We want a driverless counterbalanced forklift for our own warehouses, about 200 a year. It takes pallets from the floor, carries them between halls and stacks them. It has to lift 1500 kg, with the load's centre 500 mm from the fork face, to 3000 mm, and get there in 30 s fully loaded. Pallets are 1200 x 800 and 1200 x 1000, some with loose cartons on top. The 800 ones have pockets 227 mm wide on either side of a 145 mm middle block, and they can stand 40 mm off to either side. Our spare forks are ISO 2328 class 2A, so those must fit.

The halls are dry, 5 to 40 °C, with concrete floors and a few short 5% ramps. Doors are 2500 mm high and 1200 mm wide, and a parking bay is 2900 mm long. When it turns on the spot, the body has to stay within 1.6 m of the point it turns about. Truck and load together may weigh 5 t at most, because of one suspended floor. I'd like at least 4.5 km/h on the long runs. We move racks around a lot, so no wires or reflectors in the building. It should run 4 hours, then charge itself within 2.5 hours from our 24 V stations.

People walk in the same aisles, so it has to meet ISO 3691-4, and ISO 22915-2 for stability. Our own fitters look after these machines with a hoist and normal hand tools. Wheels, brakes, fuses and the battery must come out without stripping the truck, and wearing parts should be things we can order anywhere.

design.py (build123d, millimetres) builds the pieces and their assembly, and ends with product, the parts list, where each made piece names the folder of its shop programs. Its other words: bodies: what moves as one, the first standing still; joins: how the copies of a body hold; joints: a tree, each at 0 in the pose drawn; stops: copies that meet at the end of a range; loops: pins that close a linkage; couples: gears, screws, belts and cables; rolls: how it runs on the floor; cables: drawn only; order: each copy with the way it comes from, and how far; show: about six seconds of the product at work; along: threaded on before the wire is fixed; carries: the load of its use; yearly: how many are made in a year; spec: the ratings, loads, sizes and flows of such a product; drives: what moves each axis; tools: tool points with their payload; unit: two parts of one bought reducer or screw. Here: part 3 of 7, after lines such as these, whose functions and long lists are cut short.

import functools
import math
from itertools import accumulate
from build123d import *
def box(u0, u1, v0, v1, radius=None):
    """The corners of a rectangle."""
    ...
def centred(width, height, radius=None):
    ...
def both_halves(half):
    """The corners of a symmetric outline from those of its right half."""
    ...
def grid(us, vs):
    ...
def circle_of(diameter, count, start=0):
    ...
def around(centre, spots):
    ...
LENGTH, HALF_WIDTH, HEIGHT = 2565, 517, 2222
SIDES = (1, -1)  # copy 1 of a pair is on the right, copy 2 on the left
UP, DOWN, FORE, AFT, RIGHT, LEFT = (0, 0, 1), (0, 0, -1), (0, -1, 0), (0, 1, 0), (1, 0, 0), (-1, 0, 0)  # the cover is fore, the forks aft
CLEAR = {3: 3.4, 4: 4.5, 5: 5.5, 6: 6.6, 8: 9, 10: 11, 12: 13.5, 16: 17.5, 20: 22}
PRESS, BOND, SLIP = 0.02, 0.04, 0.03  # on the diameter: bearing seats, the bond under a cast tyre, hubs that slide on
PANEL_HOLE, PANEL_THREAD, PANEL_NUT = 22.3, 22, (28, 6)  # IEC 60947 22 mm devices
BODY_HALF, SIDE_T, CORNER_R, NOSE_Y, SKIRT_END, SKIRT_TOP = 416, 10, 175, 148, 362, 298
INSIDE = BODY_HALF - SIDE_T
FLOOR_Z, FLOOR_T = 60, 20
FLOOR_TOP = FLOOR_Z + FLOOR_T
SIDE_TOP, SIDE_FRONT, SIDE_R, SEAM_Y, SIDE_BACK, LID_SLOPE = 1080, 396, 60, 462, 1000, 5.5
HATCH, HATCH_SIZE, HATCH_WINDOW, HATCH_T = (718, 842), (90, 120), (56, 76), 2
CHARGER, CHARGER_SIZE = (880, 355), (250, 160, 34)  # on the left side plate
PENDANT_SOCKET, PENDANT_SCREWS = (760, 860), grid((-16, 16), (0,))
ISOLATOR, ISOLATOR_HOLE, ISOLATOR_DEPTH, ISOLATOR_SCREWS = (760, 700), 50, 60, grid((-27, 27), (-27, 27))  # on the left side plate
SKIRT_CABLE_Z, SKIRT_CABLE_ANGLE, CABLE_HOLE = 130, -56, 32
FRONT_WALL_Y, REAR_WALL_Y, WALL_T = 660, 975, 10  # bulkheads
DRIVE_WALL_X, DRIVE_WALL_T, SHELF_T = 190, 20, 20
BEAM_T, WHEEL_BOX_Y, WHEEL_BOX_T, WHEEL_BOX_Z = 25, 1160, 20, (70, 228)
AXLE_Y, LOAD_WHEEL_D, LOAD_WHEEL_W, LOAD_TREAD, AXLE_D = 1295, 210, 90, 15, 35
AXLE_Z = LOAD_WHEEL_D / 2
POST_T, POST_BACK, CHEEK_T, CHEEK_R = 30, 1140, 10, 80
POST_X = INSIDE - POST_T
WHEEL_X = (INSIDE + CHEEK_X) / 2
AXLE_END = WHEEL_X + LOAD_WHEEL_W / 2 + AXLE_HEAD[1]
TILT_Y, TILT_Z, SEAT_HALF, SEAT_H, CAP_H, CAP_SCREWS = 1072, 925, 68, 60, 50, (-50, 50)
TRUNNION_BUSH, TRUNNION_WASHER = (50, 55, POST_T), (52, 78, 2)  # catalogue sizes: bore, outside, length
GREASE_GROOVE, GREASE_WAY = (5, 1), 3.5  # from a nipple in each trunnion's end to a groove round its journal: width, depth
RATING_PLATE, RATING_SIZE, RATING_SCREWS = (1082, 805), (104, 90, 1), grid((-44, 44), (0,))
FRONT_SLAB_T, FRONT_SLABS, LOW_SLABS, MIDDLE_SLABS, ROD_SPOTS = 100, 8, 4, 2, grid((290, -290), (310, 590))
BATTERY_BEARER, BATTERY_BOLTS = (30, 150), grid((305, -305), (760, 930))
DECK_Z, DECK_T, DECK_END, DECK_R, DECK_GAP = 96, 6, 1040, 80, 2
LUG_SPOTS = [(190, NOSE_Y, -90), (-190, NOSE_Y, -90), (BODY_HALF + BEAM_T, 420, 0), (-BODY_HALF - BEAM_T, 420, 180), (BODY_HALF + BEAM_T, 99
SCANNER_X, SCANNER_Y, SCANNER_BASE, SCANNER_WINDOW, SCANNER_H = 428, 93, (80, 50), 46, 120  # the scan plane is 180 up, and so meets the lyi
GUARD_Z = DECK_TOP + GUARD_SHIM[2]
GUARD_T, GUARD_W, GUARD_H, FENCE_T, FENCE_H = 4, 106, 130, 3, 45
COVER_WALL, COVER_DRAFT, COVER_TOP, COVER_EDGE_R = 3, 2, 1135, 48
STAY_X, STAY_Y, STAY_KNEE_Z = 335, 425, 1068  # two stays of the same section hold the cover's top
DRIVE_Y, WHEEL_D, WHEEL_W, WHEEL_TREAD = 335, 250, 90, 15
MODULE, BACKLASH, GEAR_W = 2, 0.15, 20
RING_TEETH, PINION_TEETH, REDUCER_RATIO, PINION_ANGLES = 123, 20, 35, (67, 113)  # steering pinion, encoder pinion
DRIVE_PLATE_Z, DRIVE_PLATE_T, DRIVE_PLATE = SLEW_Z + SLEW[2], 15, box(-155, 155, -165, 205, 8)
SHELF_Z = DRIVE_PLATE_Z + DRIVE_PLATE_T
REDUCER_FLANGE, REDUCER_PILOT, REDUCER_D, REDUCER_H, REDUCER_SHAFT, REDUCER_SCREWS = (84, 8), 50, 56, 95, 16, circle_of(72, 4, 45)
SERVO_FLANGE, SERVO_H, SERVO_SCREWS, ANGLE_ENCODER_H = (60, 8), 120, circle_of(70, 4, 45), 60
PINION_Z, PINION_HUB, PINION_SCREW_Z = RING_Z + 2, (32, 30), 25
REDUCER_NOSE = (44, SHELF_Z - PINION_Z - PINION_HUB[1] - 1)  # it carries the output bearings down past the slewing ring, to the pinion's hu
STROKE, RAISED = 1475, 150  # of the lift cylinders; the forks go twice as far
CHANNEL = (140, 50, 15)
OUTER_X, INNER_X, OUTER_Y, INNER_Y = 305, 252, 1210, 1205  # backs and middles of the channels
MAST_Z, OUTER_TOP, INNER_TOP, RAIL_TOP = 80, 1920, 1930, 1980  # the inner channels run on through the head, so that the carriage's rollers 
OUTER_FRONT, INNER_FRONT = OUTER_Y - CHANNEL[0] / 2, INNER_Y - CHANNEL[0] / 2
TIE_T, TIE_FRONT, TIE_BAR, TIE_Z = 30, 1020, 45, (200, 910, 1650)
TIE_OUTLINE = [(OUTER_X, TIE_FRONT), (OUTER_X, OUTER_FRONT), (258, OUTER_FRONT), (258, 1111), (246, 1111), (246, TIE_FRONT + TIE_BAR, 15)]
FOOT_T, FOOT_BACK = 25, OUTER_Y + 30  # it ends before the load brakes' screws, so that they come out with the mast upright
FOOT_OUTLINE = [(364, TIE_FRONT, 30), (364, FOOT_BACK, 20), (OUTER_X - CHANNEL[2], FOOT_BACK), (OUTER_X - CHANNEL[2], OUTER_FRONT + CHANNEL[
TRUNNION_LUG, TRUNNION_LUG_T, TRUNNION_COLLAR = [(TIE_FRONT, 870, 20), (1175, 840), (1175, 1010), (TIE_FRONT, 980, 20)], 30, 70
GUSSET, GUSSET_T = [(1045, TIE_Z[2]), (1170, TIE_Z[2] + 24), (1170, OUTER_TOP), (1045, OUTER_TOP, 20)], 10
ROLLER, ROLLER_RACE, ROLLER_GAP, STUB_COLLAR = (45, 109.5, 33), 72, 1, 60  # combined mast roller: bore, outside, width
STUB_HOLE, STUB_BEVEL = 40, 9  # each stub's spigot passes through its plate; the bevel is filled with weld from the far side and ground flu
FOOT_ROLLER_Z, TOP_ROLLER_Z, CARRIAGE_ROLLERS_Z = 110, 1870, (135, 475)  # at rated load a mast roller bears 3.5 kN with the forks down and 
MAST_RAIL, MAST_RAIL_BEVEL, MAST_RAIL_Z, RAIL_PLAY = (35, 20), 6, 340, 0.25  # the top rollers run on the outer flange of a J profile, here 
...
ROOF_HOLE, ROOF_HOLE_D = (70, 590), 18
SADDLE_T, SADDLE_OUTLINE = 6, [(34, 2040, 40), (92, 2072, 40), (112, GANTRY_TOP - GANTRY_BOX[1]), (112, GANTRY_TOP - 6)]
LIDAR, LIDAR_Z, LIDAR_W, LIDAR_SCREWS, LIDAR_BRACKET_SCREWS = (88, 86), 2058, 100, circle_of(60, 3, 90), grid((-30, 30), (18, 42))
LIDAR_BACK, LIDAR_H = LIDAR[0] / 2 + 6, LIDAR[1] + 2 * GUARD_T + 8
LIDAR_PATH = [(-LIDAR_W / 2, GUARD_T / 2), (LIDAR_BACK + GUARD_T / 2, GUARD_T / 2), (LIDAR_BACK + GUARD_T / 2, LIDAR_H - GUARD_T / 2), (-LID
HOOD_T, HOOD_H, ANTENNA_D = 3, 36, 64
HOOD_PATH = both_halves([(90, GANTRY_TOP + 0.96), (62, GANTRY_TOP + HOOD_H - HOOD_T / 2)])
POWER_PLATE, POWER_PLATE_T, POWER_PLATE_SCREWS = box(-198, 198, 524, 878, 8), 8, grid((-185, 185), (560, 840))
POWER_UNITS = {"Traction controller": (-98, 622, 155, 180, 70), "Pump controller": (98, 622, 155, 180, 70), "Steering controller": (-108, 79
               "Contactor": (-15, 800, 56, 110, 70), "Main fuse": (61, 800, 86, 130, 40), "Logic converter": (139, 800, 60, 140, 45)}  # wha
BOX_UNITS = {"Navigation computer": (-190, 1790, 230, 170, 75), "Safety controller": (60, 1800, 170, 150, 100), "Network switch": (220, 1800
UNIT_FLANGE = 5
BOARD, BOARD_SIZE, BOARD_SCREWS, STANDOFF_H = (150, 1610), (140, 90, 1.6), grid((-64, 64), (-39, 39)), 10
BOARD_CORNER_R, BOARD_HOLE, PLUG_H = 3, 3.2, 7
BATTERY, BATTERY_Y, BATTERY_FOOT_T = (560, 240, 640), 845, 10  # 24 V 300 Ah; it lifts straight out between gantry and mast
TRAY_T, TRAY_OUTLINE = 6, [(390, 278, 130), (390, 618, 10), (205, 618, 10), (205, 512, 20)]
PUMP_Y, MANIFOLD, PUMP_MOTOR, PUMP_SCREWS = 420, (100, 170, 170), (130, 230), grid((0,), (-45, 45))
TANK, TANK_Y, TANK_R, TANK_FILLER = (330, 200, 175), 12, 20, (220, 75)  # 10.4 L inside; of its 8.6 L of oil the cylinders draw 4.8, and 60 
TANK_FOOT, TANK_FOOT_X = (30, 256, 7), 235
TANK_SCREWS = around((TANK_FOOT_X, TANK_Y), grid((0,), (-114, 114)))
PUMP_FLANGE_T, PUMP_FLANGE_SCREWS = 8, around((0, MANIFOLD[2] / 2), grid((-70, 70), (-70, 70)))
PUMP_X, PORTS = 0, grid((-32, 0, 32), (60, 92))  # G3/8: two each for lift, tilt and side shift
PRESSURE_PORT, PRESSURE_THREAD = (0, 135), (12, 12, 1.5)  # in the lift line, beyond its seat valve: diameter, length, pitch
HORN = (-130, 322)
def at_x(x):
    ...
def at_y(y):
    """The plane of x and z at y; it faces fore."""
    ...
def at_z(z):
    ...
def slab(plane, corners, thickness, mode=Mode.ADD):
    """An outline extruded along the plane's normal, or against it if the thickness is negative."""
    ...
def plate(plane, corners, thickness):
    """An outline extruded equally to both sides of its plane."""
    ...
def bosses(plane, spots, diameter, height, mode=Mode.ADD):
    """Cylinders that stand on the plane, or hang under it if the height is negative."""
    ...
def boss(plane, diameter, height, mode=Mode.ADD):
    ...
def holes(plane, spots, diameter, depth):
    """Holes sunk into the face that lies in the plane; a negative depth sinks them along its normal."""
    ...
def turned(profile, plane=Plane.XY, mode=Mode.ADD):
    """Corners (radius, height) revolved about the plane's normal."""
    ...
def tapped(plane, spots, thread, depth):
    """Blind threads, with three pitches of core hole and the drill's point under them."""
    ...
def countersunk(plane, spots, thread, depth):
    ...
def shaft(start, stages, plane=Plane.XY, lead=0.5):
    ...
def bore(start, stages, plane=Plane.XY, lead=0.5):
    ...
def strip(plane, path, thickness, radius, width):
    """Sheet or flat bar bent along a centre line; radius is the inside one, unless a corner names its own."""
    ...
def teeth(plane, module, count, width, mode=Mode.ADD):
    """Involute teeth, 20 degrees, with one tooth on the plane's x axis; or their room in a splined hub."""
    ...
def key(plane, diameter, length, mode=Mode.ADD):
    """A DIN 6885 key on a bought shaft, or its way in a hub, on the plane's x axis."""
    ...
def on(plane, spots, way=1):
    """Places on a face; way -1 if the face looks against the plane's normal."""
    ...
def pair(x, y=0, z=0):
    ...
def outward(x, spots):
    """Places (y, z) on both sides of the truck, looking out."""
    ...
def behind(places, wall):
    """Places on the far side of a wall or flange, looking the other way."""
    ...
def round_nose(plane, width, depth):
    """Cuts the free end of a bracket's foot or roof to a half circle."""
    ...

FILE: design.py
def flanged_case(height):
    """The case that the reducer and the angle encoder have in common."""
    diameter, flange = REDUCER_FLANGE
    shaft(-REDUCER_NOSE[1], [(REDUCER_NOSE[0], -DRIVE_PLATE_T), (REDUCER_PILOT - 0.04, 0), (diameter, flange), (REDUCER_D, height)])
    holes(at_z(flange), REDUCER_SCREWS, CLEAR[5], flange)


def make_reducer_case():
    side, flange = SERVO_FLANGE
    with BuildPart() as case:
        flanged_case(REDUCER_H)
        slab(at_z(REDUCER_H).rotated((0, 0, 45)), centred(side, side, 5), -12)
        bore(-REDUCER_NOSE[1], [(REDUCER_SHAFT + 0.1, 10), (42.1, 50), (26.1, REDUCER_H)], lead=0)
        holes(at_z(REDUCER_H).rotated((0, 0, 45)), SERVO_SCREWS, 5, 12)
    return case.part


def make_output_shaft(top):
    """The keyed shaft of the reducer, with its planet carrier, or of the angle encoder, with its code disc."""
    with BuildPart() as output:
        shaft(PINION_Z - SHELF_Z + 1, [(REDUCER_SHAFT, 10.1), (42, top)])
        key(at_z(PINION_Z - SHELF_Z + 3), REDUCER_SHAFT, 25)
    return output.part


def make_reducer_input():
    with BuildPart() as sun:
        shaft(50.2, [(26, REDUCER_H - 2)])
        holes(at_z(REDUCER_H), [(0, 0)], REDUCER_SHAFT, 30)
        key(at_z(REDUCER_H), REDUCER_SHAFT, -30, Mode.SUBTRACT)
    return sun.part


def make_steering_stator():
    side, flange = SERVO_FLANGE
    with BuildPart() as motor:
        slab(Plane.XY, centred(side, side, 5), flange)
        shaft(flange, [(REDUCER_D, SERVO_H - 22), (REDUCER_D - 4, SERVO_H)])
        slab(at_z(SERVO_H - 50), box(20, 40, -12, 12, 3), 44)
        bore(0, [(REDUCER_SHAFT + 0.1, 14), (31, SERVO_H - 34), (REDUCER_SHAFT + 0.1, SERVO_H - 12)], lead=0)
        holes(at_z(flange), SERVO_SCREWS, CLEAR[5], flange)
    return motor.part


def make_steering_rotor():
    with BuildPart() as rotor:
        shaft(-30, [(REDUCER_SHAFT, 14.1), (30, SERVO_H - 34.1), (REDUCER_SHAFT, SERVO_H - 14)])
        key(at_z(-6), REDUCER_SHAFT, -20)
    return rotor.part


def make_angle_encoder_case():
    with BuildPart() as case:
        flanged_case(ANGLE_ENCODER_H)
        bore(-REDUCER_NOSE[1], [(REDUCER_SHAFT + 0.1, 10), (42.1, 20.1)], lead=0)
    return case.part


def make_steering_pinion():
    hub, height = PINION_HUB
    with BuildPart() as pinion:
        teeth(Plane.XY, MODULE, PINION_TEETH, GEAR_W)
        boss(at_z(GEAR_W), hub, height - GEAR_W)
        bore(0, [(REDUCER_SHAFT, height)])
        key(Plane.XY, REDUCER_SHAFT, height, Mode.SUBTRACT)
        holes(at_y(-hub / 2), [(0, PINION_SCREW_Z)], 6, hub / 2)
    return pinion.part


# ---- Mast
def channel(foot, top):
    """An upright channel, its back on x = 0 and its flanges toward -x."""
    depth, flange, wall = CHANNEL
    slab(at_z(foot), box(-flange, 0, -depth / 2, depth / 2), top - foot)
    slab(at_z(foot), box(-flange, -wall, wall - depth / 2, depth / 2 - wall), top - foot, Mode.SUBTRACT)


def make_outer_channel():
    with BuildPart() as rail:
        channel(MAST_Z, FLANGE_END)
        holes(at_x(0), grid(CLAMP_SCREWS, (CLAMP_Z,)), 8, CHANNEL[2])
    return rail.part


def make_channel_top(side):
    depth, flange, wall = CHANNEL
    with BuildPart() as top:
        channel(FLANGE_END, OUTER_TOP)
        slab(at_z(FLANGE_END), box(-flange, -wall, 0, depth / 2), OUTER_TOP - FLANGE_END, Mode.SUBTRACT)
        seam = top.edges().group_by(Axis.Z)[0]
        chamfer([seam.sort_by(Axis.X)[-1], seam.sort_by(Axis.Y)[0]], TOP_BEVEL)
        holes(at_x(0), [(TOP_ROLLER_Y - OUTER_Y, TOP_ROLLER_Z)], STUB_HOLE, wall)
        holes(at_y(-depth / 2), [(MAST_PAD_X - OUTER_X, MAST_PAD_Z + along) for along, _ in MAST_PAD_SCREWS], 6, wall)
        if side < 0:
            mirror(about=Plane.YZ, mode=Mode.REPLACE)
    return top.part


def make_inner_channel(side):
    with BuildPart() as rail:
        channel(MAST_Z, RAIL_TOP)
        holes(at_y(-CHANNEL[0] / 2), around((-INNER_X, 0), FOOT_TIE_SCREWS[:2]), 12, CHANNEL[2])
        holes(at_x(0), [(OUTER_Y - INNER_Y, FOOT_ROLLER_Z)], STUB_HOLE, CHANNEL[2])
        if side < 0:
            mirror(about=Plane.YZ, mode=Mode.REPLACE)
    return rail.part


def make_mast_rail():
    """A flat along x; its edge on y = 0 is bevelled on both sides for the weld, which is ground flush."""
    reach, thickness = MAST_RAIL
    with BuildPart() as rail:
        plate(Plane.YZ, box(0, reach, -thickness / 2, thickness / 2), INNER_TOP - MAST_RAIL_Z)
        chamfer(rail.edges().filter_by(Axis.X).group_by(Axis.Y)[0], MAST_RAIL_BEVEL)
    return rail.part


def make_mast_tie():
    with BuildPart() as tie:
        slab(Plane.XY, both_halves(TIE_OUTLINE), TIE_T)
        holes(at_z(TIE_T), both_halves([(SHEAVE_X[0] + CHAIN_R, SHEAVE_Y)]), CLEAR[16], TIE_T)
        tapped(at_z(TIE_T), around(WIRE_ENCODER, WIRE_ENCODER_SCREWS) + around(HOSE_CLAMP_SPOT, HOSE_CLAMP_SCREWS), 6, 14)
        tapped(at_z(TIE_T), around(MAST_SWITCH_SPOT, MAST_SWITCH_SCREWS), 5, 12)
    return tie.part


def make_mast_foot():
    with BuildPart() as foot:
        slab(Plane.XY, both_halves(FOOT_OUTLINE), -FOOT_T)
        holes(Plane.XY, both_halves([(LIFT_X, OUTER_Y)]), LIFT_SPIGOT + 0.5, FOOT_T)
    return foot.part


def make_trunnion_lug():
    with BuildPart() as lug:
        plate(Plane.YZ, TRUNNION_LUG, TRUNNION_LUG_T)
        holes(at_x(TRUNNION_LUG_T / 2), [(TILT_Y, TILT_Z)], TRUNNION_BUSH[0], TRUNNION_LUG_T)
    return lug.part


def make_trunnion():
    (journal, _, length), rim, (width, depth), end = TRUNNION_BUSH, TRUNNION_WASHER[2], GREASE_GROOVE, INSIDE - OUTER_X
    running, middle = journal - 0.25, end - length / 2
    with BuildPart() as pin:
        shaft(0, [(journal - 0.2, TRUNNION_LUG_T), (TRUNNION_COLLAR, POST_X - rim - OUTER_X - 0.5), (TRUNNION_WASHER[0] - 0.5, POST_X - OUTER_X - 1), (running, middle - width / 2), (running - 2 * depth, middle + width / 2), (running, end)], lead=1)
        tapped(at_z(end), [(0, 0)], 8, 13)
        holes(at_x(journal / 2), [(0, middle)], GREASE_WAY, journal / 2)
    return pin.part


def make_chain_guard():
    with BuildPart() as guard:
        plate(Plane.YZ, GUSSET, GUSSET_T)
    return guard.part


def make_ram_lug(corners, pin_y, keeper=False):
    with BuildPart() as lug:
        plate(Plane.YZ, corners, RAM_LUG_T)
        holes(at_x(RAM_LUG_T / 2), [(pin_y, RAM_Z)], RAM_PIN, RAM_LUG_T)
        if keeper:
            holes(at_x(RAM_LUG_T / 2), around((pin_y, RAM_Z), PIN_KEEPER_SCREWS), 6, RAM_LUG_T)
    return lug.part


def make_ram_pin():
    grip, (groove, _, clip) = RAM_EYE[1] + 2 * RAM_LUG_T + 1.3, RAM_CLIP
    with BuildPart() as pin:
        shaft(-grip - 6, [(RAM_PIN - 0.06, -grip - clip - 0.1), (groove, -grip), (RAM_PIN - 0.06, 0), (32, 5)], lead=1)
    return pin.part


def make_load_pin():
    """It measures the tilt ram's force; the keeper in its slot stops it from turning and sliding."""
    (head, plug), (near, _, _, thickness) = LOAD_PIN, PIN_KEEPER
    with BuildPart() as pin:
        shaft(-RAM_EYE[1] - 2 * RAM_LUG_T - 3, [(RAM_PIN - 0.06, head), (12, plug)], lead=1)
        slab(at_z(-0.1), box(near - 0.2, RAM_PIN, -RAM_PIN, RAM_PIN), thickness + 0.2, Mode.SUBTRACT)
    return pin.part


def make_pin_keeper():
    near, far, length, thickness = PIN_KEEPER
    with BuildPart() as keeper:
        slab(Plane.XY, box(near, far, -length / 2, length / 2), thickness)
        holes(at_z(thickness), PIN_KEEPER_SCREWS, CLEAR[6], thickness)
    return keeper.part


def cylinder_ports(size, eye):
    return eye[0] / 2 + 22, eye[0] / 2 + size[3] + 70


def eye_seat(z, eye, seat, swivel):
    """The seat of a bush in a cylinder's eye or, if the eye swivels, of a ball."""
    if swivel:
        add(Solid.make_sphere(seat / 2 + 0.02).moved(Pos(0, 0, z) * Rot(0, 90, 0)), mode=Mode.SUBTRACT)
    else:
        holes(at_x(eye[1]), [(0, z)], seat - 2 * PRESS, 2 * eye[1])


def make_cylinder_barrel(size, eye, seat, closed, port_plane, swivel=False):
    """A double-acting cylinder along z from its rear pin, which lies along x; the ports stand behind their plane."""
    tube, inside, rod, stroke = size
    start, end = eye[0] / 2 + 8, closed - eye[0] / 2 - 10
    with BuildPart() as barrel:
        shaft(start, [(tube, end)], lead=1)
        boss(at_x(-eye[1] / 2), *eye)
        slab(Plane.XY, centred(eye[1], 0.6 * eye[0]), start)
        bosses(port_plane, grid((0,), cylinder_ports(size, eye)), 18, -tube / 2 - 10)
        bore(start + 20, [(inside + 0.1, start + 56 + stroke), (rod + 0.1, end)], lead=0)
        eye_seat(0, eye, seat, swivel)
    return barrel.part


def make_cylinder_rod(size, eye, seat, closed, swivel=False):
    _, inside, rod, _ = size
    start, end = eye[0] / 2 + 28, closed - eye[0] / 2 - 4
    with BuildPart() as piston:
        shaft(start, [(inside, start + 36), (rod, end)], lead=0)
        boss(at_z(end), eye[1] - 1, 10)
        bosses(at_x(-eye[1] / 2), [(0, closed)], *eye)
        eye_seat(closed, eye, seat, swivel)
    return piston.part


def make_lift_barrel():
    with BuildPart() as barrel:
        shaft(MAST_Z - 20, [(LIFT_SPIGOT, MAST_Z), (LIFT_TUBE, LIFT_TOP - 45), (LIFT_TUBE + 4, LIFT_TOP)], lead=1)
        bosses(at_y(0), [(0, LIFT_BASE - 14)], 24, -LIFT_TUBE / 2 - 18)  # G3/8 port with its hose-burst valve
        tapped(at_z(MAST_Z - 20), [(0, 0)], 12, -24)
        bore(LIFT_BASE, [(LIFT_BORE + 0.1, LIFT_BASE + LIFT_PISTON + STROKE), (LIFT_ROD + 0.1, LIFT_TOP)], lead=0)
    return barrel.part


def make_lift_rod():
    with BuildPart() as rod:
        shaft(LIFT_BASE, [(LIFT_BORE, LIFT_BASE + LIFT_PISTON), (LIFT_ROD, INNER_TOP)])
        tapped(at_z(INNER_TOP), [(0, 0)], 10, 24)
    return rod.part


def make_pipe_union():
    flats, length = UNION
    with BuildPart() as union:
        boss(Plane.XY, flats - 3, length)
        for z in (0, 0.6 * length):
            slab(at_z(z), circle_of(flats / math.cos(math.pi / 6), 6), 0.4 * length)
        bore(0, [(PIPE_D + 0.2, length)])
    return union.part


def make_cylinder_clamp():
    with BuildPart() as clamp:
        strip(at_z(-CLAMP_W / 2), CLAMP_PATH, CLAMP_T, CLAMP_T, CLAMP_W)
        holes(at_x(CLAMP_T), grid(CLAMP_SCREWS, (0,)), CLEAR[8], CLAMP_T)
    return clamp.part


def make_roller_stub(collar, wall):
    """Its spigot lies in the plate, under z = 0."""
    spigot = (STUB_HOLE - 0.2) / 2
    with BuildPart() as stub:
        shaft(0, [(STUB_COLLAR, collar - ROLLER_SHIM[2]), (ROLLER[0] + PRESS, collar + ROLLER[2] - 3)], lead=1)
        turned([(0, 0), (spigot, 0), (spigot, STUB_BEVEL - wall), (spigot - STUB_BEVEL, -wall), (0, -wall)])
    return stub.part


def make_roller_ring(outer):
    inside, outside, width = ROLLER
    race = [(ROLLER_RACE / 2, 0), (ROLLER_RACE / 2, 6), (ROLLER_RACE / 2 + 6, 6), (ROLLER_RACE / 2 + 6, width - 6), (ROLLER_RACE / 2, width - 6), (ROLLER_RACE / 2, width)]
    with BuildPart() as ring:
        if outer:
            turned([(outside / 2, width - 1, 1.5), (outside / 2, 1, 1.5), (ROLLER_RACE / 2 + 0.1, 1), (ROLLER_RACE / 2 + 0.1, 5.9), (ROLLER_RACE / 2 + 6.1, 5.9), (ROLLER_RACE / 2 + 6.1, width - 5.9), (ROLLER_RACE / 2 + 0.1, width - 5.9), (ROLLER_RACE / 2 + 0.1, width - 1)])
        else:
            turned([(inside / 2, 0), *race, (14, width), (14, width + ROLLER_GAP - 0.2), (0, width + ROLLER_GAP - 0.2), (0, width - 2), (inside / 2, width - 2)])  # the side roller stands proud
    return ring.part


def make_mast_head():
    with BuildPart() as head:
        slab(Plane.XY, both_halves(HEAD_OUTLINE), HEAD_T)
        holes(at_z(HEAD_T), both_halves([(LIFT_X, OUTER_Y)]), CLEAR[10], HEAD_T)
    return head.part

def band_path():
    return both_halves([(BAND_HALF + BAND_T / 2, BAND_BACK), (BAND_HALF + BAND_T / 2, BAND_FRONT - BAND_T / 2)])


def make_head_band():
    with BuildPart() as band:
        strip(Plane.XY, band_path(), BAND_T, BAND_R, -BAND_H)
    return band.part


def make_sheave_hanger():
    with BuildPart() as hanger:
        slab(at_y(0), box(-HANGER_W / 2, HANGER_W / 2, HANGER_FOOT - SHEAVE_Z, INNER_TOP - SHEAVE_Z), HANGER_T)
        holes(at_y(-HANGER_T), [(0, 0)], SHEAVE_BUSH[0], HANGER_T)
    return hanger.part


def make_sheave_pin():
    """From the hanger's back, fore through the sheave."""
    collar, (groove, _, clip) = INNER_FRONT - SHEAVE_Y - SHEAVE[1] / 2 - 0.2, SHEAVE_CLIP
    end, journal = collar + SHEAVE[1] + 0.4, SHEAVE_BUSH[0] - 0.06
    with BuildPart() as pin:
        shaft(2, [(SHEAVE_BUSH[0] - 0.2, HANGER_T), (50, collar), (journal, end), (groove, end + clip + 0.1), (journal, end + 6)], lead=1)
    return pin.part


def make_sheave():
    rim, width, groove, groove_w = SHEAVE
    with BuildPart() as sheave:
        shaft(0, [(rim, (width - groove_w) / 2), (groove, (width + groove_w) / 2), (rim, width)])
        bore(0, [(SHEAVE_BUSH[1] - 2 * PRESS, width)])
    return sheave.part


def make_chain_keeper():
    width, thickness = HOOP_BAR
    with BuildPart() as hoop:
        strip(at_y(0), HOOP_PATH, thickness, HOOP_BEND, width)
    return hoop.part


def make_hose_clamp():
    width, start, end, height = HOSE_CLAMP
    with BuildPart() as clamp:
        slab(Plane.XY, box(-width / 2, width / 2, start, end, 3), height)
        slab(Plane.XY, centred(*HOSE_CLAMP_SLOT), height, Mode.SUBTRACT)
        holes(at_z(height), HOSE_CLAMP_SCREWS, CLEAR[6], height)
    return clamp.part


def make_foot_tie():
    height, thickness = FOOT_TIE
    with BuildPart() as tie:
        slab(at_y(0), box(2 - INNER_X, INNER_X - 2, MAST_Z, MAST_Z + height), thickness)
        holes(at_y(-thickness), FOOT_TIE_SCREWS, CLEAR[12], thickness)
    return tie.part


def make_chain_anchor(length):
    across, height = ANCHOR_FORK
    with BuildPart() as anchor:
        shaft(-length, [(16, 0), (across, height)], lead=1)
        slab(at_z(height), centred(across, 10), -22, Mode.SUBTRACT)
    return anchor.part


def make_wire_encoder():
    with BuildPart() as encoder:
        slab(Plane.XY, centred(116, 40, 5), 5)
        slab(at_z(5), centred(76, 44, 6), 78)
        bosses(at_y(22), [(0, 44)], 66, -40)
        bosses(at_z(70), [WIRE_OUTLET[:2]], 12, WIRE_OUTLET[2] - 70)
        holes(at_z(5), WIRE_ENCODER_SCREWS, CLEAR[6], 5)
    return encoder.part


def make_tilt_sensor():
    with BuildPart() as sensor:
        slab(Plane.XY, centred(116, 40, 5), 5)
        slab(at_z(5), centred(70, 40, 6), 28)
        holes(at_z(5), WIRE_ENCODER_SCREWS, CLEAR[6], 5)
    return sensor.part


def make_mast_switch():
    """Its face lies on x = 0."""
    length, side = MAST_SWITCH
    with BuildPart() as switch:
        slab(Plane.XY, box(-length, 0, -side / 2, side / 2, 3), side)
        slab(Plane.XY, box(-62, -26, -41, 0, 4), 5)
        holes(at_z(5), MAST_SWITCH_SCREWS, CLEAR[5], 5)
    return switch.part


def make_switch_vane():
    reach, thickness = VANE
    with BuildPart() as vane:
        slab(at_z(-LOW_LIFT), box(0, thickness, -reach, 0), LOW_LIFT + MAST_SWITCH[1] / 2)
    return vane.part


# ---- Carriage
def make_carriage_cheek():
    with BuildPart() as cheek:
        plate(Plane.YZ, CARRIAGE_OUTLINE, CARRIAGE_T)
        holes(at_x(CARRIAGE_T / 2), grid((INNER_Y,), CARRIAGE_ROLLERS_Z), STUB_HOLE, CARRIAGE_T)
    return cheek.part


def make_anchor_arm():
    with BuildPart() as arm:
        plate(Plane.XY, ARM_OUTLINE, ARM_T)
        holes(at_z(ARM_T / 2), [(SHEAVE_X[0] - CHAIN_R, SHEAVE_Y)], CLEAR[16], ARM_T)
    return arm.part


def make_upper_carriage_bar():
    with BuildPart() as bar:
        plate(Plane.YZ, box(0, BAR_T, -UPPER_BAR_H, 0), 2 * UPPER_BAR_HALF)
        tapped(Plane.XY, around((0, BAR_T / 2), CAMERA_SCREWS), 6, 14)
        tapped(at_y(0), around((0, -UPPER_BAR_H / 2), SENSOR_HUB_SCREWS), 5, 12)
        tapped(at_z(-UPPER_BAR_H), around((SHIFT_SENSOR_X, BAR_T / 2), SHIFT_SENSOR_SCREWS), 5, -12)
    return bar.part


def make_lower_carriage_bar():
    with BuildPart() as bar:
        plate(Plane.YZ, box(LOWER_BAR_Y, LOWER_BAR_Y + BAR_T, LOWER_BAR_Z, LOWER_BAR_TOP), 2 * LOWER_BAR_HALF)
        for side in SIDES:
            tapped(at_y(LOWER_BAR_Y + BAR_T), around((side * SLIDE_X, WEAR_PAD_Z), WEAR_PAD_SCREWS), 6, -16)
    return bar.part


def make_hose_bar():
    height, thickness = LIGHT_BAR
    with BuildPart() as bar:
        plate(Plane.YZ, box(0, thickness, -height, 0), 2 * CHEEK_IN)
    return bar.part


def make_wire_arm():
    width, thickness = LIGHT_BAR
    with BuildPart() as arm:
        slab(Plane.XY, box(-width / 2, width / 2, *WIRE_ARM_Y), -thickness)
        holes(Plane.XY, [(0, WIRE_ENCODER[1] + WIRE_OUTLET[1])], CLEAR[4], thickness)
    return arm.part


def make_wear_pad(size, spots):
    length, width, thickness = size
    with BuildPart() as pad:
        slab(Plane.XY, centred(length, width, 5), thickness)
        holes(at_z(thickness), spots, PAD_SLEEVE[1] + 0.2, thickness)
        holes(at_z(thickness), spots, *PAD_SINK)
    return pad.part


def slide_seats():
    """Where a shifter hook's two pads lie in it: on the upper bar, and before it."""
    return [Plane((0, UPPER_BAR_Y + BAR_T / 2, SLIDE_TOP), RIGHT, UP), Plane((0, SLIDE_FORE, SLIDE_PAD_Z), RIGHT, FORE)]


def make_shifter_hook():
    with BuildPart() as hook:
        plate(Plane.YZ, SLIDE_HOOK, SLIDE_PAD[0])
        for seat in slide_seats():
            holes(seat, SLIDE_PAD_SCREWS, CLEAR[6], -SLIDE_WALL)
            holes(seat, [(0, 0)], 8, -SLIDE_WALL)
    return hook.part


def make_slide_pad():
    with BuildPart() as pad:
        slab(Plane.XY, centred(*SLIDE_PAD[:2]), -SLIDE_PAD[2])
        holes(Plane.XY, SLIDE_PAD_SCREWS, 6, SLIDE_PAD[2])
        holes(Plane.XY, [(0, 0)], GREASE_HOLE, SLIDE_PAD[2])
    return pad.part


def make_keeper():
    reach, drop, wall, length = KEEPER
    with BuildPart() as keeper:
        plate(Plane.YZ, [(0, 0), (reach, 0), (reach, -wall), (wall, -wall), (wall, -drop), (0, -drop)], length)
        holes(Plane.XY, around((0, FORK_BACK - LOWER_BAR_Y + wall + HOOK_PLAY), KEEPER_SCREWS), CLEAR[10], wall)
    return keeper.part


def make_shifter_barrel_lug():
    """It hangs from the upper bar, and ends just over the keeper, so that the frame can't lift off."""
    width, thickness, root = SHIFTER_LUG
    top, foot = UPPER_BAR_Z - SHIFTER_Z, FORK_BARS_Z[0] + BAR_H + KEEPER[2] + 2 - SHIFTER_Z
    with BuildPart() as lug:
        slab(at_y(0), [(width / 2, foot), (width / 2, top), (width / 2 - root, top), (-width / 2, -width / 2), (-width / 2, foot)], thickness)
        holes(at_y(-thickness), [(0, 0)], SHIFTER_PIN, thickness)
    return lug.part


def make_frame_upright():
    """The shifter's rod is pinned to the right one."""
    width, thickness = UPRIGHT
    with BuildPart() as upright:
        slab(at_y(0), box(-width / 2, width / 2, FORK_BARS_Z[0] + BAR_H, FORK_BARS_Z[1] - BAR_H), -thickness)
        holes(at_y(0), [(0, SHIFTER_Z)], SHIFTER_PIN, thickness)
        holes(at_y(SHIFTER_LUG[1]), [(0, SHIFTER_Z)], SHIFTER_PIN_HEAD[0] + 2, thickness)
    return upright.part


def make_shifter_ball():
    ball, collar, width = SHIFTER_BALL
    with BuildPart() as ring:
        Sphere(ball / 2)
        boss(at_z(-width / 2), 2 * ball, width, Mode.INTERSECT)
        boss(at_z(-width / 2), collar, width)
        bore(-width / 2, [(SHIFTER_PIN, width / 2)])
    return ring.part


def make_shifter_pin():
    """It ends short of its washer, so that the screw clamps the ball to the lug."""
    length = SHIFTER_LUG[1] + SHIFTER_BALL[2] - 1
    with BuildPart() as pin:
        shaft(-length, [(SHIFTER_PIN - 0.04, 0), SHIFTER_PIN_HEAD], lead=1)
        tapped(at_z(-length), [(0, 0)], 10, -20)
    return pin.part


def make_frame_foot():
    with BuildPart() as foot:
        plate(at_y(0), FRAME_FOOT, FRAME_FOOT_T)
    return foot.part


def make_shifter_end_plate():
    with BuildPart() as end:
        plate(Plane.YZ, END_PLATE, END_PLATE_T)
        holes(at_x(END_PLATE_T / 2), grid((BACKREST_Y,), BACKREST_SCREWS), 10, END_PLATE_T)
    return end.part


def fork_bar_section(thickness):
    """A fork bar with its lip on top; its face toward the forks is at 0."""
    return [(0, 0), (-LIP, 0), (-LIP_ROOT, -LIP_H, LIP_R), (-thickness, -LIP_H), (-thickness, -BAR_H), (0, -BAR_H)]


def make_top_fork_bar():
    with BuildPart() as bar:
        plate(Plane.YZ, fork_bar_section(TOP_BAR_T), 2 * FRAME_HALF)
        for x in NOTCHES_X:
            slab(Plane.XY, box(x - NOTCH_W / 2, x + NOTCH_W / 2, -TOP_BAR_T, 0), -LIP_H, Mode.SUBTRACT)
    return bar.part


def make_low_fork_bar():
    """Built with its lip on top, and fitted the other way up."""
    half, depth = HOOK_NOTCH  # the forks' lower hooks come in through this notch
    with BuildPart() as bar:
        plate(Plane.YZ, fork_bar_section(LOW_BAR_T), 2 * LOW_BAR_HALF)
        slab(Plane.XY, box(-half, half, -LOW_BAR_T, 0), -depth, Mode.SUBTRACT)
        tapped(at_z(-BAR_H), around((-SHIFTER_X[0], 0), KEEPER_SCREWS), 10, -20)
    return bar.part


def fork_hook(way, play, height):
    """The section of a fork's upper (1) or lower (-1) hook, which reaches behind its bar's lip."""
    edge, depth = FORK_BARS_Z[way > 0] - FORK_TOP, LIP_H - 1
    slope = depth * math.tan(math.radians(LIP_ANGLE))
    corners = [(0, play), (-LIP - play, play), (-LIP - play - slope, play - depth, 4), (-HOOK_REACH, play - depth), (-HOOK_REACH, height, 8), (0, height)]
    return [(u - FORK_T, edge + way * v, *radius) for u, v, *radius in corners]


def fork_flank(side):
    """The face of the shank on which a heel switch sits."""
    return Plane((side * FORK_W / 2, -FORK_T / 2, HEEL_SWITCH_Z), AFT, (side, 0, 0))


def make_fork():
    width, depth = LEAD_GROOVE
    with BuildPart(mode=Mode.PRIVATE) as grooves:
        for side in SIDES:
            strip(at_x(side * FORK_W / 2), LEAD_PATH, width, 200, -side * depth)
    with BuildPart() as fork:
        plate(Plane.YZ, [(FORK_LENGTH, 0), (0, 0, FORK_HEEL_R), (0, FORK_SHANK), (-FORK_T, FORK_SHANK), (-FORK_T, -FORK_T, FORK_HEEL_R + FORK_T), (FORK_TAPER, -FORK_T), (FORK_LENGTH, -FORK_TIP)], FORK_W)
        fillet(fork.edges().filter_by(Axis.Z).group_by(Axis.Y)[-1], FORK_TIP_R)
        plate(Plane.YZ, fork_hook(1, 0, HOOK_H[0]), HOOK_W)
        plate(Plane.YZ, fork_hook(-1, HOOK_PLAY, HOOK_H[1]), HOOK_W)
        bore(FORK_SHANK - HOOK_H[0] - LIP_H, [(NOTCH_W, FORK_SHANK - 20), (LATCH_THREAD, FORK_SHANK)], Plane((0, LATCH_Y, 0)), 0)
        slab(at_z(-TIP_SKIN), box(-TIP_SENSOR[0] / 2 - 1, TIP_SENSOR[0] / 2 + 1, TIP_SENSOR_Y - TIP_SENSOR[1] / 2 - 4, FORK_LENGTH + 10, 4), -FORK_T, Mode.SUBTRACT)
        countersunk(Plane.XY, around((0, TIP_SENSOR_Y), TIP_SENSOR_SCREWS), 4, TIP_SKIN)
        add(grooves.part, mode=Mode.SUBTRACT)
        holes(at_x(FORK_W / 2), [LEAD_EXIT], width + 2, FORK_W)
        for side in SIDES:
            tapped(fork_flank(side), HEEL_SWITCH_SCREWS, 5, 12)
    return fork.part


def make_fork_latch():
    """A sprung pin that drops into a notch of the top bar; its knob pulls it out."""
    with BuildPart() as latch:
        shaft(1 - HOOK_H[0] - LIP_H, [(NOTCH_W - 0.4, -18), (LATCH_THREAD, 0)])
        slab(Plane.XY, circle_of(22 / math.cos(math.pi / 6), 6), 6)
        shaft(6, [(10, 12), (26, 24)], lead=2)
    return latch.part


def make_shift_sensor():
    width, depth, height = SHIFT_SENSOR
    with BuildPart() as sensor:
        slab(Plane.XY, centred(width + 28, depth, 4), 4)
        slab(at_z(4), centred(width, depth, 5), height - 4)
        bosses(at_y(-depth / 2), [(0, SHIFT_OUTLET[1])], 14, 6 - SHIFT_OUTLET[0] - depth / 2)
        holes(at_z(4), SHIFT_SENSOR_SCREWS, CLEAR[5], 4)
    return sensor.part


def backrest_path():
    half = FRAME_HALF - BACKREST_BAR[1] / 2
    return both_halves([(half, BACKREST_FOOT), (half, BACKREST_TOP - BACKREST_BAR[1] / 2)])


def make_backrest_hoop():
    width, thickness = BACKREST_BAR
    with BuildPart() as hoop:
        strip(at_y(width / 2), backrest_path(), thickness, BACKREST_R, width)
        holes(at_x(HALF_WIDTH), grid((0,), BACKREST_SCREWS), CLEAR[10], 2 * HALF_WIDTH)
    return hoop.part


def make_backrest_rail():
    with BuildPart() as rail:
        plate(Plane.YZ, centred(*BACKREST_BAR), 2 * (FRAME_HALF - BACKREST_BAR[1]))
    return rail.part


def make_backrest_slat():
    width, thickness = BACKREST_BAR
    with BuildPart() as slat:
        slab(Plane.XY, centred(thickness - 2, width), BACKREST_TOP - BACKREST_RAIL - 1.5 * thickness)
    return slat.part


def make_heel_switch():
    width, height, depth = HEEL_SWITCH
    with BuildPart() as switch:
        slab(Plane.XY, centred(width, height, 5), 5)
        slab(at_z(5), centred(width, height - 32, 5), depth - 5)
        bosses(at_x(width / 2), [(0, depth / 2)], 16, (FORK_T - width) / 2 + 2)
        slab(at_x(FORK_T / 2 + 2), box(-HEEL_PLATE / 2, HEEL_PLATE / 2, 2, depth + 2, 8), 3)
        holes(at_z(5), HEEL_SWITCH_SCREWS, CLEAR[5], 5)
    return switch.part


def make_tip_sensor():
    width, length, height = TIP_SENSOR
    with BuildPart() as sensor:
        slab(Plane.XY, centred(width, length, 4), -height)
        holes(Plane.XY, TIP_SENSOR_SCREWS, 4, height)
        holes(at_y(length / 2), grid((-5, 5), (-height / 2,)), 6, -1)
    return sensor.part


def make_sensor_hub():
    width, height, depth = SENSOR_HUB
    with BuildPart() as hub:
        slab(Plane.XY, centred(width, height, 6), 5)
        slab(at_z(5), centred(width - 36, height, 4), depth - 5)
        holes(at_z(5), SENSOR_HUB_SCREWS, CLEAR[5], 5)
    return hub.part


def make_pallet_camera():
    width, depth, height = CAMERA
    with BuildPart() as camera:
        slab(Plane.XY, centred(width + 44, depth, 4), 4)
        slab(at_z(4), centred(width, depth, 6), height + 36)
        holes(at_y(depth / 2), grid((-30, 0, 30), (height + 18,)), 18, -2)
        holes(at_z(4), CAMERA_SCREWS, CLEAR[6], 4)
    return camera.part


# ---- Gantry
def gantry_member(k):
    """Length, lean from upright and the two mitres of one member of the gantry."""
    leans = [math.degrees(math.atan2(b[0] - a[0], b[1] - a[1])) for a, b in zip(GANTRY_PATH, GANTRY_PATH[1:])]
    return math.dist(*GANTRY_PATH[k:k + 2]), leans[k], (leans[k] - leans[max(k - 1, 0)]) / 2, (leans[k] - leans[k + 1]) / 2


def mitred(k):
    """Box section along z from 0, mitred at both ends."""
    depth, thickness, wall, corner = GANTRY_BOX
    length, _, start, end = gantry_member(k)
    slab(at_z(-thickness), centred(thickness, depth, corner), length + 2 * thickness)
    slab(at_z(-thickness), centred(thickness - 2 * wall, depth - 2 * wall, corner - wall), length + 2 * thickness, Mode.SUBTRACT)
    rise = lambda angle, side: side * thickness * math.tan(math.radians(angle))
    slab(at_y(depth), [(thickness, rise(start, 1)), (thickness, length + rise(end, 1)), (-thickness, length + rise(end, -1)), (-thickness, rise(start, -1))], 2 * depth, Mode.INTERSECT)


def leg_face(k, side):
    """The outer or inner face of an upright member, with heights counted from the floor."""
    return Plane((side * GANTRY_BOX[1] / 2, 0, -GANTRY_PATH[k][1]), AFT, RIGHT)


def make_lower_leg():
    wall = GANTRY_BOX[2]
    with BuildPart() as leg:
        mitred(0)
        holes(leg_face(0, 1), LEG_SCREWS, KEY_HOLE, wall)
        holes(leg_face(0, 1), LOWER_COVER_SCREWS, 4, wall)
        holes(leg_face(0, -1), LEG_SCREWS, CLEAR[10], -wall)
        holes(leg_face(0, -1), LEG_CABLES, CABLE_HOLE, -wall)
    return leg.part


def make_leg_crank():
    with BuildPart() as crank:
        mitred(1)
    return crank.part


def make_upper_leg(side):
    wall, outside, inside = GANTRY_BOX[2], leg_face(2, 1), leg_face(2, -1)
    with BuildPart() as leg:
        mitred(2)
        holes(outside, UPPER_COVER_SCREWS + around((0, VENT_Z), VENT_SCREWS) + around((0, LAMP_FOOT_Z), LAMP_SCREWS), 4, wall)
        holes(outside, [STOP_BUTTON], 22.5, wall)
        holes(inside, [STOP_BUTTON], 45, -wall)
        holes(inside, [LEG_EXIT], CABLE_HOLE, -wall)
        holes(outside, VENT_HOLES, VENT_HOLE_D, GANTRY_BOX[1])
        holes(outside, [(0, LAMP_FOOT_Z)], LAMP_HOLE_D, GANTRY_BOX[1])
        if side < 0:
            mirror(about=Plane.YZ, mode=Mode.REPLACE)
    return leg.part


def make_arch_slope():
    with BuildPart() as slope:
        mitred(3)
    return slope.part


def make_arch_beam():
    with BuildPart() as beam:
        mitred(4)
        holes(at_x(GANTRY_BOX[1] / 2), [(0, gantry_member(4)[0] / 2)], LAMP_HOLE_D, GANTRY_BOX[1])
    return beam.part


def make_leg_cover(span, spots):
    with BuildPart() as cover:
        slab(Plane.YZ, box(-LEG_COVER_W / 2, LEG_COVER_W / 2, *span, 3), LEG_COVER_T)
        holes(at_x(LEG_COVER_T), spots, CLEAR[4], LEG_COVER_T)
    return cover.part


def make_lidar_saddle():
    with BuildPart() as saddle:
        slab(at_y(0), both_halves(SADDLE_OUTLINE), SADDLE_T)
        holes(at_y(-SADDLE_T), around((0, LIDAR_Z), LIDAR_BRACKET_SCREWS), 5, SADDLE_T)
    return saddle.part


def make_lidar_bracket():
    with BuildPart() as bracket:
        strip(at_x(-LIDAR_W / 2), LIDAR_PATH, GUARD_T, GUARD_T, LIDAR_W)
        round_nose(Plane.XY, LIDAR_W, LIDAR_H)
        holes(at_y(LIDAR_BACK), LIDAR_BRACKET_SCREWS, CLEAR[5], GUARD_T)
        holes(at_z(GUARD_T), LIDAR_SCREWS, CLEAR[4], GUARD_T)
        holes(at_z(GUARD_T), [(0, 0)], 18, GUARD_T)
    return bracket.part


def make_lidar():
    diameter, height = LIDAR
    with BuildPart() as lidar:
        shaft(0, [(diameter, 22), (diameter - 4, height - 16), (diameter, height)], lead=2)
        tapped(Plane.XY, LIDAR_SCREWS, 4, -8)
    return lidar.part


def make_antenna_hood():
    with BuildPart() as hood:
        strip(at_y(70), HOOD_PATH, HOOD_T, HOOD_T, 140)
        holes(at_z(GANTRY_TOP + HOOD_H), [(0, 0)], PANEL_HOLE, HOOD_T)
    return hood.part


def panel_stem(depth):
    """The threaded stem behind a 22 mm panel device, and its contacts."""
    boss(Plane.XY, PANEL_THREAD, -14)
    slab(at_z(-14), centred(15, 15, 2), 14 - depth)


def make_antenna():
    height = HEIGHT - GANTRY_TOP - HOOD_H
    with BuildPart() as antenna:
        turned([(0, 0), (ANTENNA_D / 2, 0), (ANTENNA_D / 2 - 4, height, 18), (0, height)])
        panel_stem(18)
    return antenna.part


def make_vent():
    width, height, depth = VENT
    with BuildPart() as vent:
        slab(Plane.XY, centred(width, height, 4), 2)
        for v in range(-32, 33, 16):
            slab(Plane.XY, box(-40, 40, v - 6, v + 2), 2, Mode.SUBTRACT)
            slab(at_x(-42), [(v + 6, 1), (v + 8, 2), (v - 5, depth), (v - 6, depth - 1.5)], 84)
        holes(at_z(2), VENT_SCREWS, CLEAR[4], 2)
    return vent.part


def make_stack_light_foot():
    """A wall foot on x = 0, its stem and the lamp's base."""
    reach, rise = LAMP_X - UPPER_X - GANTRY_BOX[1] / 2, LAMP_Z - LAMP_FOOT_Z
    with BuildPart() as foot:
        slab(Plane.YZ, centred(54, 48, 6), 4)
        boss(at_x(4), 22, reach)
        turned([(0, -14), (11, -14, 4), (11.5, 48), (LAMP_D / 2, 66), (LAMP_D / 2, rise), (0, rise)], Plane((reach, 0, 0)))
        holes(at_x(4), LAMP_SCREWS, CLEAR[4], 4)
        tapped(at_z(rise), [(reach, 0)], LAMP_TIE[0], 14)
    return foot.part


def make_lamp_tier():
    with BuildPart() as tier:
        shaft(0, [(LAMP_D, LAMP_TIER)], lead=2)
        boss(Plane.XY, LAMP_TIE[0] + 0.2, LAMP_TIER, Mode.SUBTRACT)
    return tier.part


def make_beacon():
    diameter, height = BEACON_SIZE
    with BuildPart() as beacon:
        turned([(0, 0), (diameter / 2 + 2, 0), (diameter / 2 + 2, 26), (diameter / 2, 26), (diameter / 2 - 2, height, 10), (0, height)])
        panel_stem(22)
    return beacon.part


def make_button(kind):
    with BuildPart() as button:
        shaft(0, [(30, 8)], lead=1)
        panel_stem(44)
        if kind == "stop":
            turned([(0, 8), (10, 8), (10, 18), (20, 18), (20, 32, 8), (0, 32)])
        else:
            turned([(0, 8), (11, 8), (11, 13, 2), (0, 13)])
        if kind == "turn":
            slab(at_z(13), centred(6, 22, 2), 12)
    return button.part


def make_radio():
    with BuildPart() as radio:
        slab(Plane.XY, centred(*RADIO_SIZE[:2], 8), RADIO_SIZE[2])
        chamfer(radio.edges().group_by(Axis.Z)[-1], 3)
        tapped(Plane.XY, RADIO_SCREWS, 4, -10)
    return radio.part


# ---- Control box
def make_box_front():
    face = at_y(BOX_FACE_Y)
    with BuildPart() as front:
        strip(at_z(BOX_Z[0]), BOX_PATH, BOX_T, BOX_T, BOX_Z[1] - BOX_Z[0])
        slab(face, around((0, SCREEN_Z), centred(*SCREEN_CUTOUT)), -BOX_T, Mode.SUBTRACT)
        holes(face, around((0, SCREEN_Z), SCREEN_SCREWS), CLEAR[3], BOX_T)
        holes(face, grid((-BUTTON_X, BUTTON_X), BUTTONS_Z), PANEL_HOLE, BOX_T)
        holes(at_x(BOX_HALF), grid((GANTRY_FRONT - BOX_BLOCK[1] / 2,), BOX_BLOCKS_Z), CLEAR[4], 2 * BOX_HALF)
    return front.part


def make_box_floor():
    with BuildPart() as floor:
        slab(Plane.XY, both_halves(BOX_PLAN), BOX_T)
    return floor.part


def make_box_roof():
    with BuildPart() as roof:
        slab(Plane.XY, both_halves(BOX_PLAN), -BOX_T)
        holes(Plane.XY, [BEACON], PANEL_HOLE, BOX_T)
        holes(Plane.XY, [RADIO, ROOF_HOLE], ROOF_HOLE_D, BOX_T)
        holes(Plane.XY, around(RADIO, RADIO_SCREWS), CLEAR[4], BOX_T)
    return roof.part


def unit_screws(width, height):
    return grid((10 - width / 2, width / 2 - 10) if width > 100 else (0,), (9 - height / 2, height / 2 - 9))


def unit_spots(units):
    return [spot for x, z, width, height, _ in units.values() for spot in around((x, z), unit_screws(width, height))]


def make_box_back():
    with BuildPart() as back:
        slab(at_y(0), box(-BOX_INSIDE, BOX_INSIDE, BOX_FLOOR_Z + BOX_T, BOX_ROOF_Z - BOX_T), -BOX_BACK_T)
        holes(at_y(0), unit_spots(BOX_UNITS), 4, BOX_BACK_T)
        holes(at_y(0), around(BOARD, BOARD_SCREWS), 3, BOX_BACK_T)
    return back.part


def make_box_block():
    width, depth, height = BOX_BLOCK
    with BuildPart() as block:
        plate(Plane.XY, centred(width, depth), height)
        holes(at_x(width / 2), [(0, 0)], 4, width)
    return block.part


def make_screen():
    width, height, bezel = SCREEN
    with BuildPart() as screen:
        slab(Plane.XY, centred(width, height, 5), bezel)
        slab(Plane.XY, centred(SCREEN_CUTOUT[0] - 1, SCREEN_CUTOUT[1] - 1, 3), -38)
        slab(at_z(bezel), centred(width - 16, height - 16), -1, Mode.SUBTRACT)
        holes(Plane.XY, SCREEN_SCREWS, 3, -4.6)
    return screen.part


def make_screen_glass():
    width, height, bezel = SCREEN
    with BuildPart() as glass:
        slab(at_z(bezel), centred(width - 18.4, height - 18.4), -1)
    return glass.part


def make_unit(name):
    """A bought controller or module: a base with fixing holes, a case, and rows of terminals on its face."""
    _, _, width, height, depth = (POWER_UNITS | BOX_UNITS)[name]
    with BuildPart() as unit:
        slab(Plane.XY, centred(width, height, 4), UNIT_FLANGE)
        slab(at_z(UNIT_FLANGE), centred(width - 4, height - 38, 6), depth - UNIT_FLANGE - 8)
        bosses(at_z(depth - 8), unit_terminals(name), 14, 8)
        holes(at_z(UNIT_FLANGE), unit_screws(width, height), CLEAR[6 if name in POWER_UNITS else 4], UNIT_FLANGE)
    return unit.part


def unit_terminals(name):
    """Studs and keyed sockets, in one to three rows; they count from the lower left."""
    _, _, width, height, _ = (POWER_UNITS | BOX_UNITS)[name]
    count, rows = int((width - 8) // 26), (-1, 0, 1) if height >= 150 else (-1, 1) if height > 90 else (0,)
    return [(26 * (k - (count - 1) / 2), row * (height / 2 - 32)) for row in rows for k in range(count)]


def make_io_board():
    with BuildPart() as board:
        slab(Plane.XY, centred(*BOARD_SIZE[:2], BOARD_CORNER_R), BOARD_SIZE[2])
        holes(at_z(BOARD_SIZE[2]), BOARD_SCREWS, BOARD_HOLE, BOARD_SIZE[2])
    return board.part

def make_standoff():
    with BuildPart() as standoff:
        slab(Plane.XY, circle_of(5.5 / math.cos(math.pi / 6), 6), STANDOFF_H)
        boss(Plane.XY, 3, -5)
        holes(at_z(STANDOFF_H), [(0, 0)], 3, 7)
    return standoff.part


# ---- Power and hydraulics
def make_power_plate():
    with BuildPart() as sink:
        slab(at_y(0), POWER_PLATE, POWER_PLATE_T)
        holes(at_y(-POWER_PLATE_T), POWER_PLATE_SCREWS, CLEAR[8], POWER_PLATE_T)
        holes(at_y(-POWER_PLATE_T), unit_spots(POWER_UNITS), 6, POWER_PLATE_T)
    return sink.part


def make_battery():
    width, depth, height = BATTERY
    with BuildPart() as battery:
        slab(Plane.XY, centred(width + 100, depth, 8), BATTERY_FOOT_T)
        slab(Plane.XY, centred(width, depth - 4, 8), height)
        slab(at_z(height), box(-170, -70, -60, 10, 5), 36)  # 350 A plug
        slab(at_z(height), box(-265, -185, 20, 90, 5), 30)  # charge socket
        for side in SIDES:  # lifting eyes
            slab(at_x(side * width / 2), both_halves([(25, height), (25, height + 50, 20)]), -8 * side)
            holes(at_x(side * width / 2), [(0, height + 26)], 24, 8 * side)
        holes(at_z(BATTERY_FOOT_T), around((0, -BATTERY_Y), BATTERY_BOLTS), CLEAR[16], BATTERY_FOOT_T)
    return battery.part


def make_pump_tray():
    with BuildPart() as tray:
        slab(Plane.XY, both_halves(TRAY_OUTLINE), TRAY_T)
        holes(at_z(TRAY_T), ROD_SPOTS, CLEAR[20], TRAY_T)
        holes(at_z(TRAY_T), [HORN], CLEAR[6], TRAY_T)
        holes(at_z(TRAY_T), around((PUMP_X, PUMP_Y), PUMP_SCREWS), CLEAR[10], TRAY_T)
        holes(at_z(TRAY_T), around((PUMP_X, PUMP_Y), TANK_SCREWS), 5, TRAY_T)
    return tray.part


def make_pump_manifold():
    width, depth, height = MANIFOLD
    with BuildPart() as manifold:
        slab(Plane.XY, centred(width, depth), height)
        bosses(at_z(height), grid((-24, 24), (-42, 0, 42)), 36, 52)  # valve coils
        bosses(at_y(depth / 2), PORTS, 22, -16)
        tapped(Plane.XY, PUMP_SCREWS, 10, -20)
        tapped(at_x(-width / 2), PUMP_FLANGE_SCREWS, 6, -14)
        tapped(at_y(depth / 2), [PRESSURE_PORT], PRESSURE_THREAD[0], -PRESSURE_THREAD[1] - 3)
    return manifold.part


def make_pressure_sensor():
    thread, length, _ = PRESSURE_THREAD
    with BuildPart() as sensor:
        slab(Plane.XY, circle_of(22 / math.cos(math.pi / 6), 6), 10)
        shaft(-length, [(thread, 0), (20, 45), (12, 55)])
    return sensor.part


def make_pump_motor():
    (diameter, length), (width, depth, height) = PUMP_MOTOR, MANIFOLD
    with BuildPart() as motor:
        shaft(width / 2, [(diameter + 8, width / 2 + 16), (diameter, width / 2 + length)], Plane((0, 0, height / 2), z_dir=LEFT), 3)
        slab(at_x(-width / 2), box(4 - depth / 2, depth / 2 - 4, 4, height - 4, 10), -PUMP_FLANGE_T)
        holes(at_x(-width / 2), PUMP_FLANGE_SCREWS, CLEAR[6], PUMP_FLANGE_T)
        bosses(at_z(height / 2), grid((-length,), (-18, 18)), 16, diameter / 2 + 13)
    return motor.part


def make_oil_tank():
    """Its foot is screwed to the tray, and its neck seals on the manifold, round the pump."""
    (length, depth, height), start = TANK, MANIFOLD[0] / 2 + PUMP_FLANGE_T
    with BuildPart() as tank:
        slab(Plane.XY, box(start, start + length, TANK_Y - depth / 2, TANK_Y + depth / 2), height)
        fillet(tank.edges(), TANK_R)
        bosses(at_x(start), [(0, MANIFOLD[2] / 2)], 120, -PUMP_FLANGE_T)
        bosses(at_z(height), [TANK_FILLER], 34, 28)  # filler with its breather
        slab(Plane.XY, around((TANK_FOOT_X, TANK_Y), centred(*TANK_FOOT[:2])), TANK_FOOT[2])
        holes(at_z(TANK_FOOT[2]), TANK_SCREWS, CLEAR[5], TANK_FOOT[2])
    return tank.part


def make_horn():
    with BuildPart() as horn:
        shaft(0, [(60, 14), (72, 34)], lead=3)
        tapped(Plane.XY, [(0, 0)], 6, -10)
    return horn.part


# ---- Where the copies stand
PLACES, SCREWS = {}, {}  # each piece's copies; each screw's standard, thread and length


def screws(name, standard, thread, length, places):
    SCREWS[name], PLACES[name] = (standard, thread, length), places


LID = Pos(0, SEAM_Y + 1, SIDE_TOP + 0.3 - math.tan(math.radians(LID_SLOPE))) * Rot(-LID_SLOPE, 0, 0)
COVER_ROOF = Pos(0, STAY_Y, COVER_TOP - (SEAM_Y - STAY_Y) * math.tan(math.radians(COVER_DRAFT))) * Rot(COVER_DRAFT, 0, 0)
WHEELS = outward(WHEEL_X - LOAD_WHEEL_W / 2, [(AXLE_Y, AXLE_Z)])
HUB_CAPS, AXLE_PLATES = outward(AXLE_END, [(AXLE_Y, AXLE_Z)]), behind(outward(INSIDE, [(AXLE_Y, AXLE_Z)]), POST_T)
SCANNERS = [Pos(side * SCANNER_X, SCANNER_Y, GUARD_Z) * Rot(0, 0, side * 45) for side in SIDES]
LUGS = [Pos(x, y, DECK_Z) * Rot(0, 0, turn) for x, y, turn in LUG_SPOTS]
[HATCH_PLACE], [RATING_PLACE] = on(at_x(BODY_HALF), [HATCH]), on(at_x(INSIDE), [RATING_PLATE])
[CHARGER_PLACE], [PENDANT_PLACE] = on(at_x(-BODY_HALF), [CHARGER], -1), on(at_x(-BODY_HALF), [PENDANT_SOCKET], -1)
STACK_TOP = FLOOR_TOP + FRONT_SLABS * FRONT_SLAB_T
SIDE_SLABS = [Pos(0, 0, FLOOR_TOP + (k + 0.5) * FRONT_SLAB_T) * Rot(0, turn, 0) for k in range(FRONT_SLABS) for turn in (0, 180)]
[ISOLATOR_PLACE] = on(at_x(-BODY_HALF), [ISOLATOR], -1)
EDGE_LEAD = (345, 60)
PLACES.update({
    "Floor": [Pos(0, 0, FLOOR_Z)],
    "Right side plate": [Pos(BODY_HALF - SIDE_T / 2, 0, 0)],
    "Left side plate": [Pos(SIDE_T / 2 - BODY_HALF, 0, 0)],
    "Skirt": [Pos()],
    "Front bulkhead": [Pos(0, FRONT_WALL_Y, 0)],
    "Rear bulkhead": [Pos(0, REAR_WALL_Y, 0)],
    "Drive wall": pair(DRIVE_WALL_X),
    "Drive shelf": [Pos(0, DRIVE_Y, SHELF_Z)],
    "Side beam": pair(BODY_HALF + BEAM_T / 2),
    "Right mast post": [Pos(POST_X + POST_T / 2, 0, 0)],
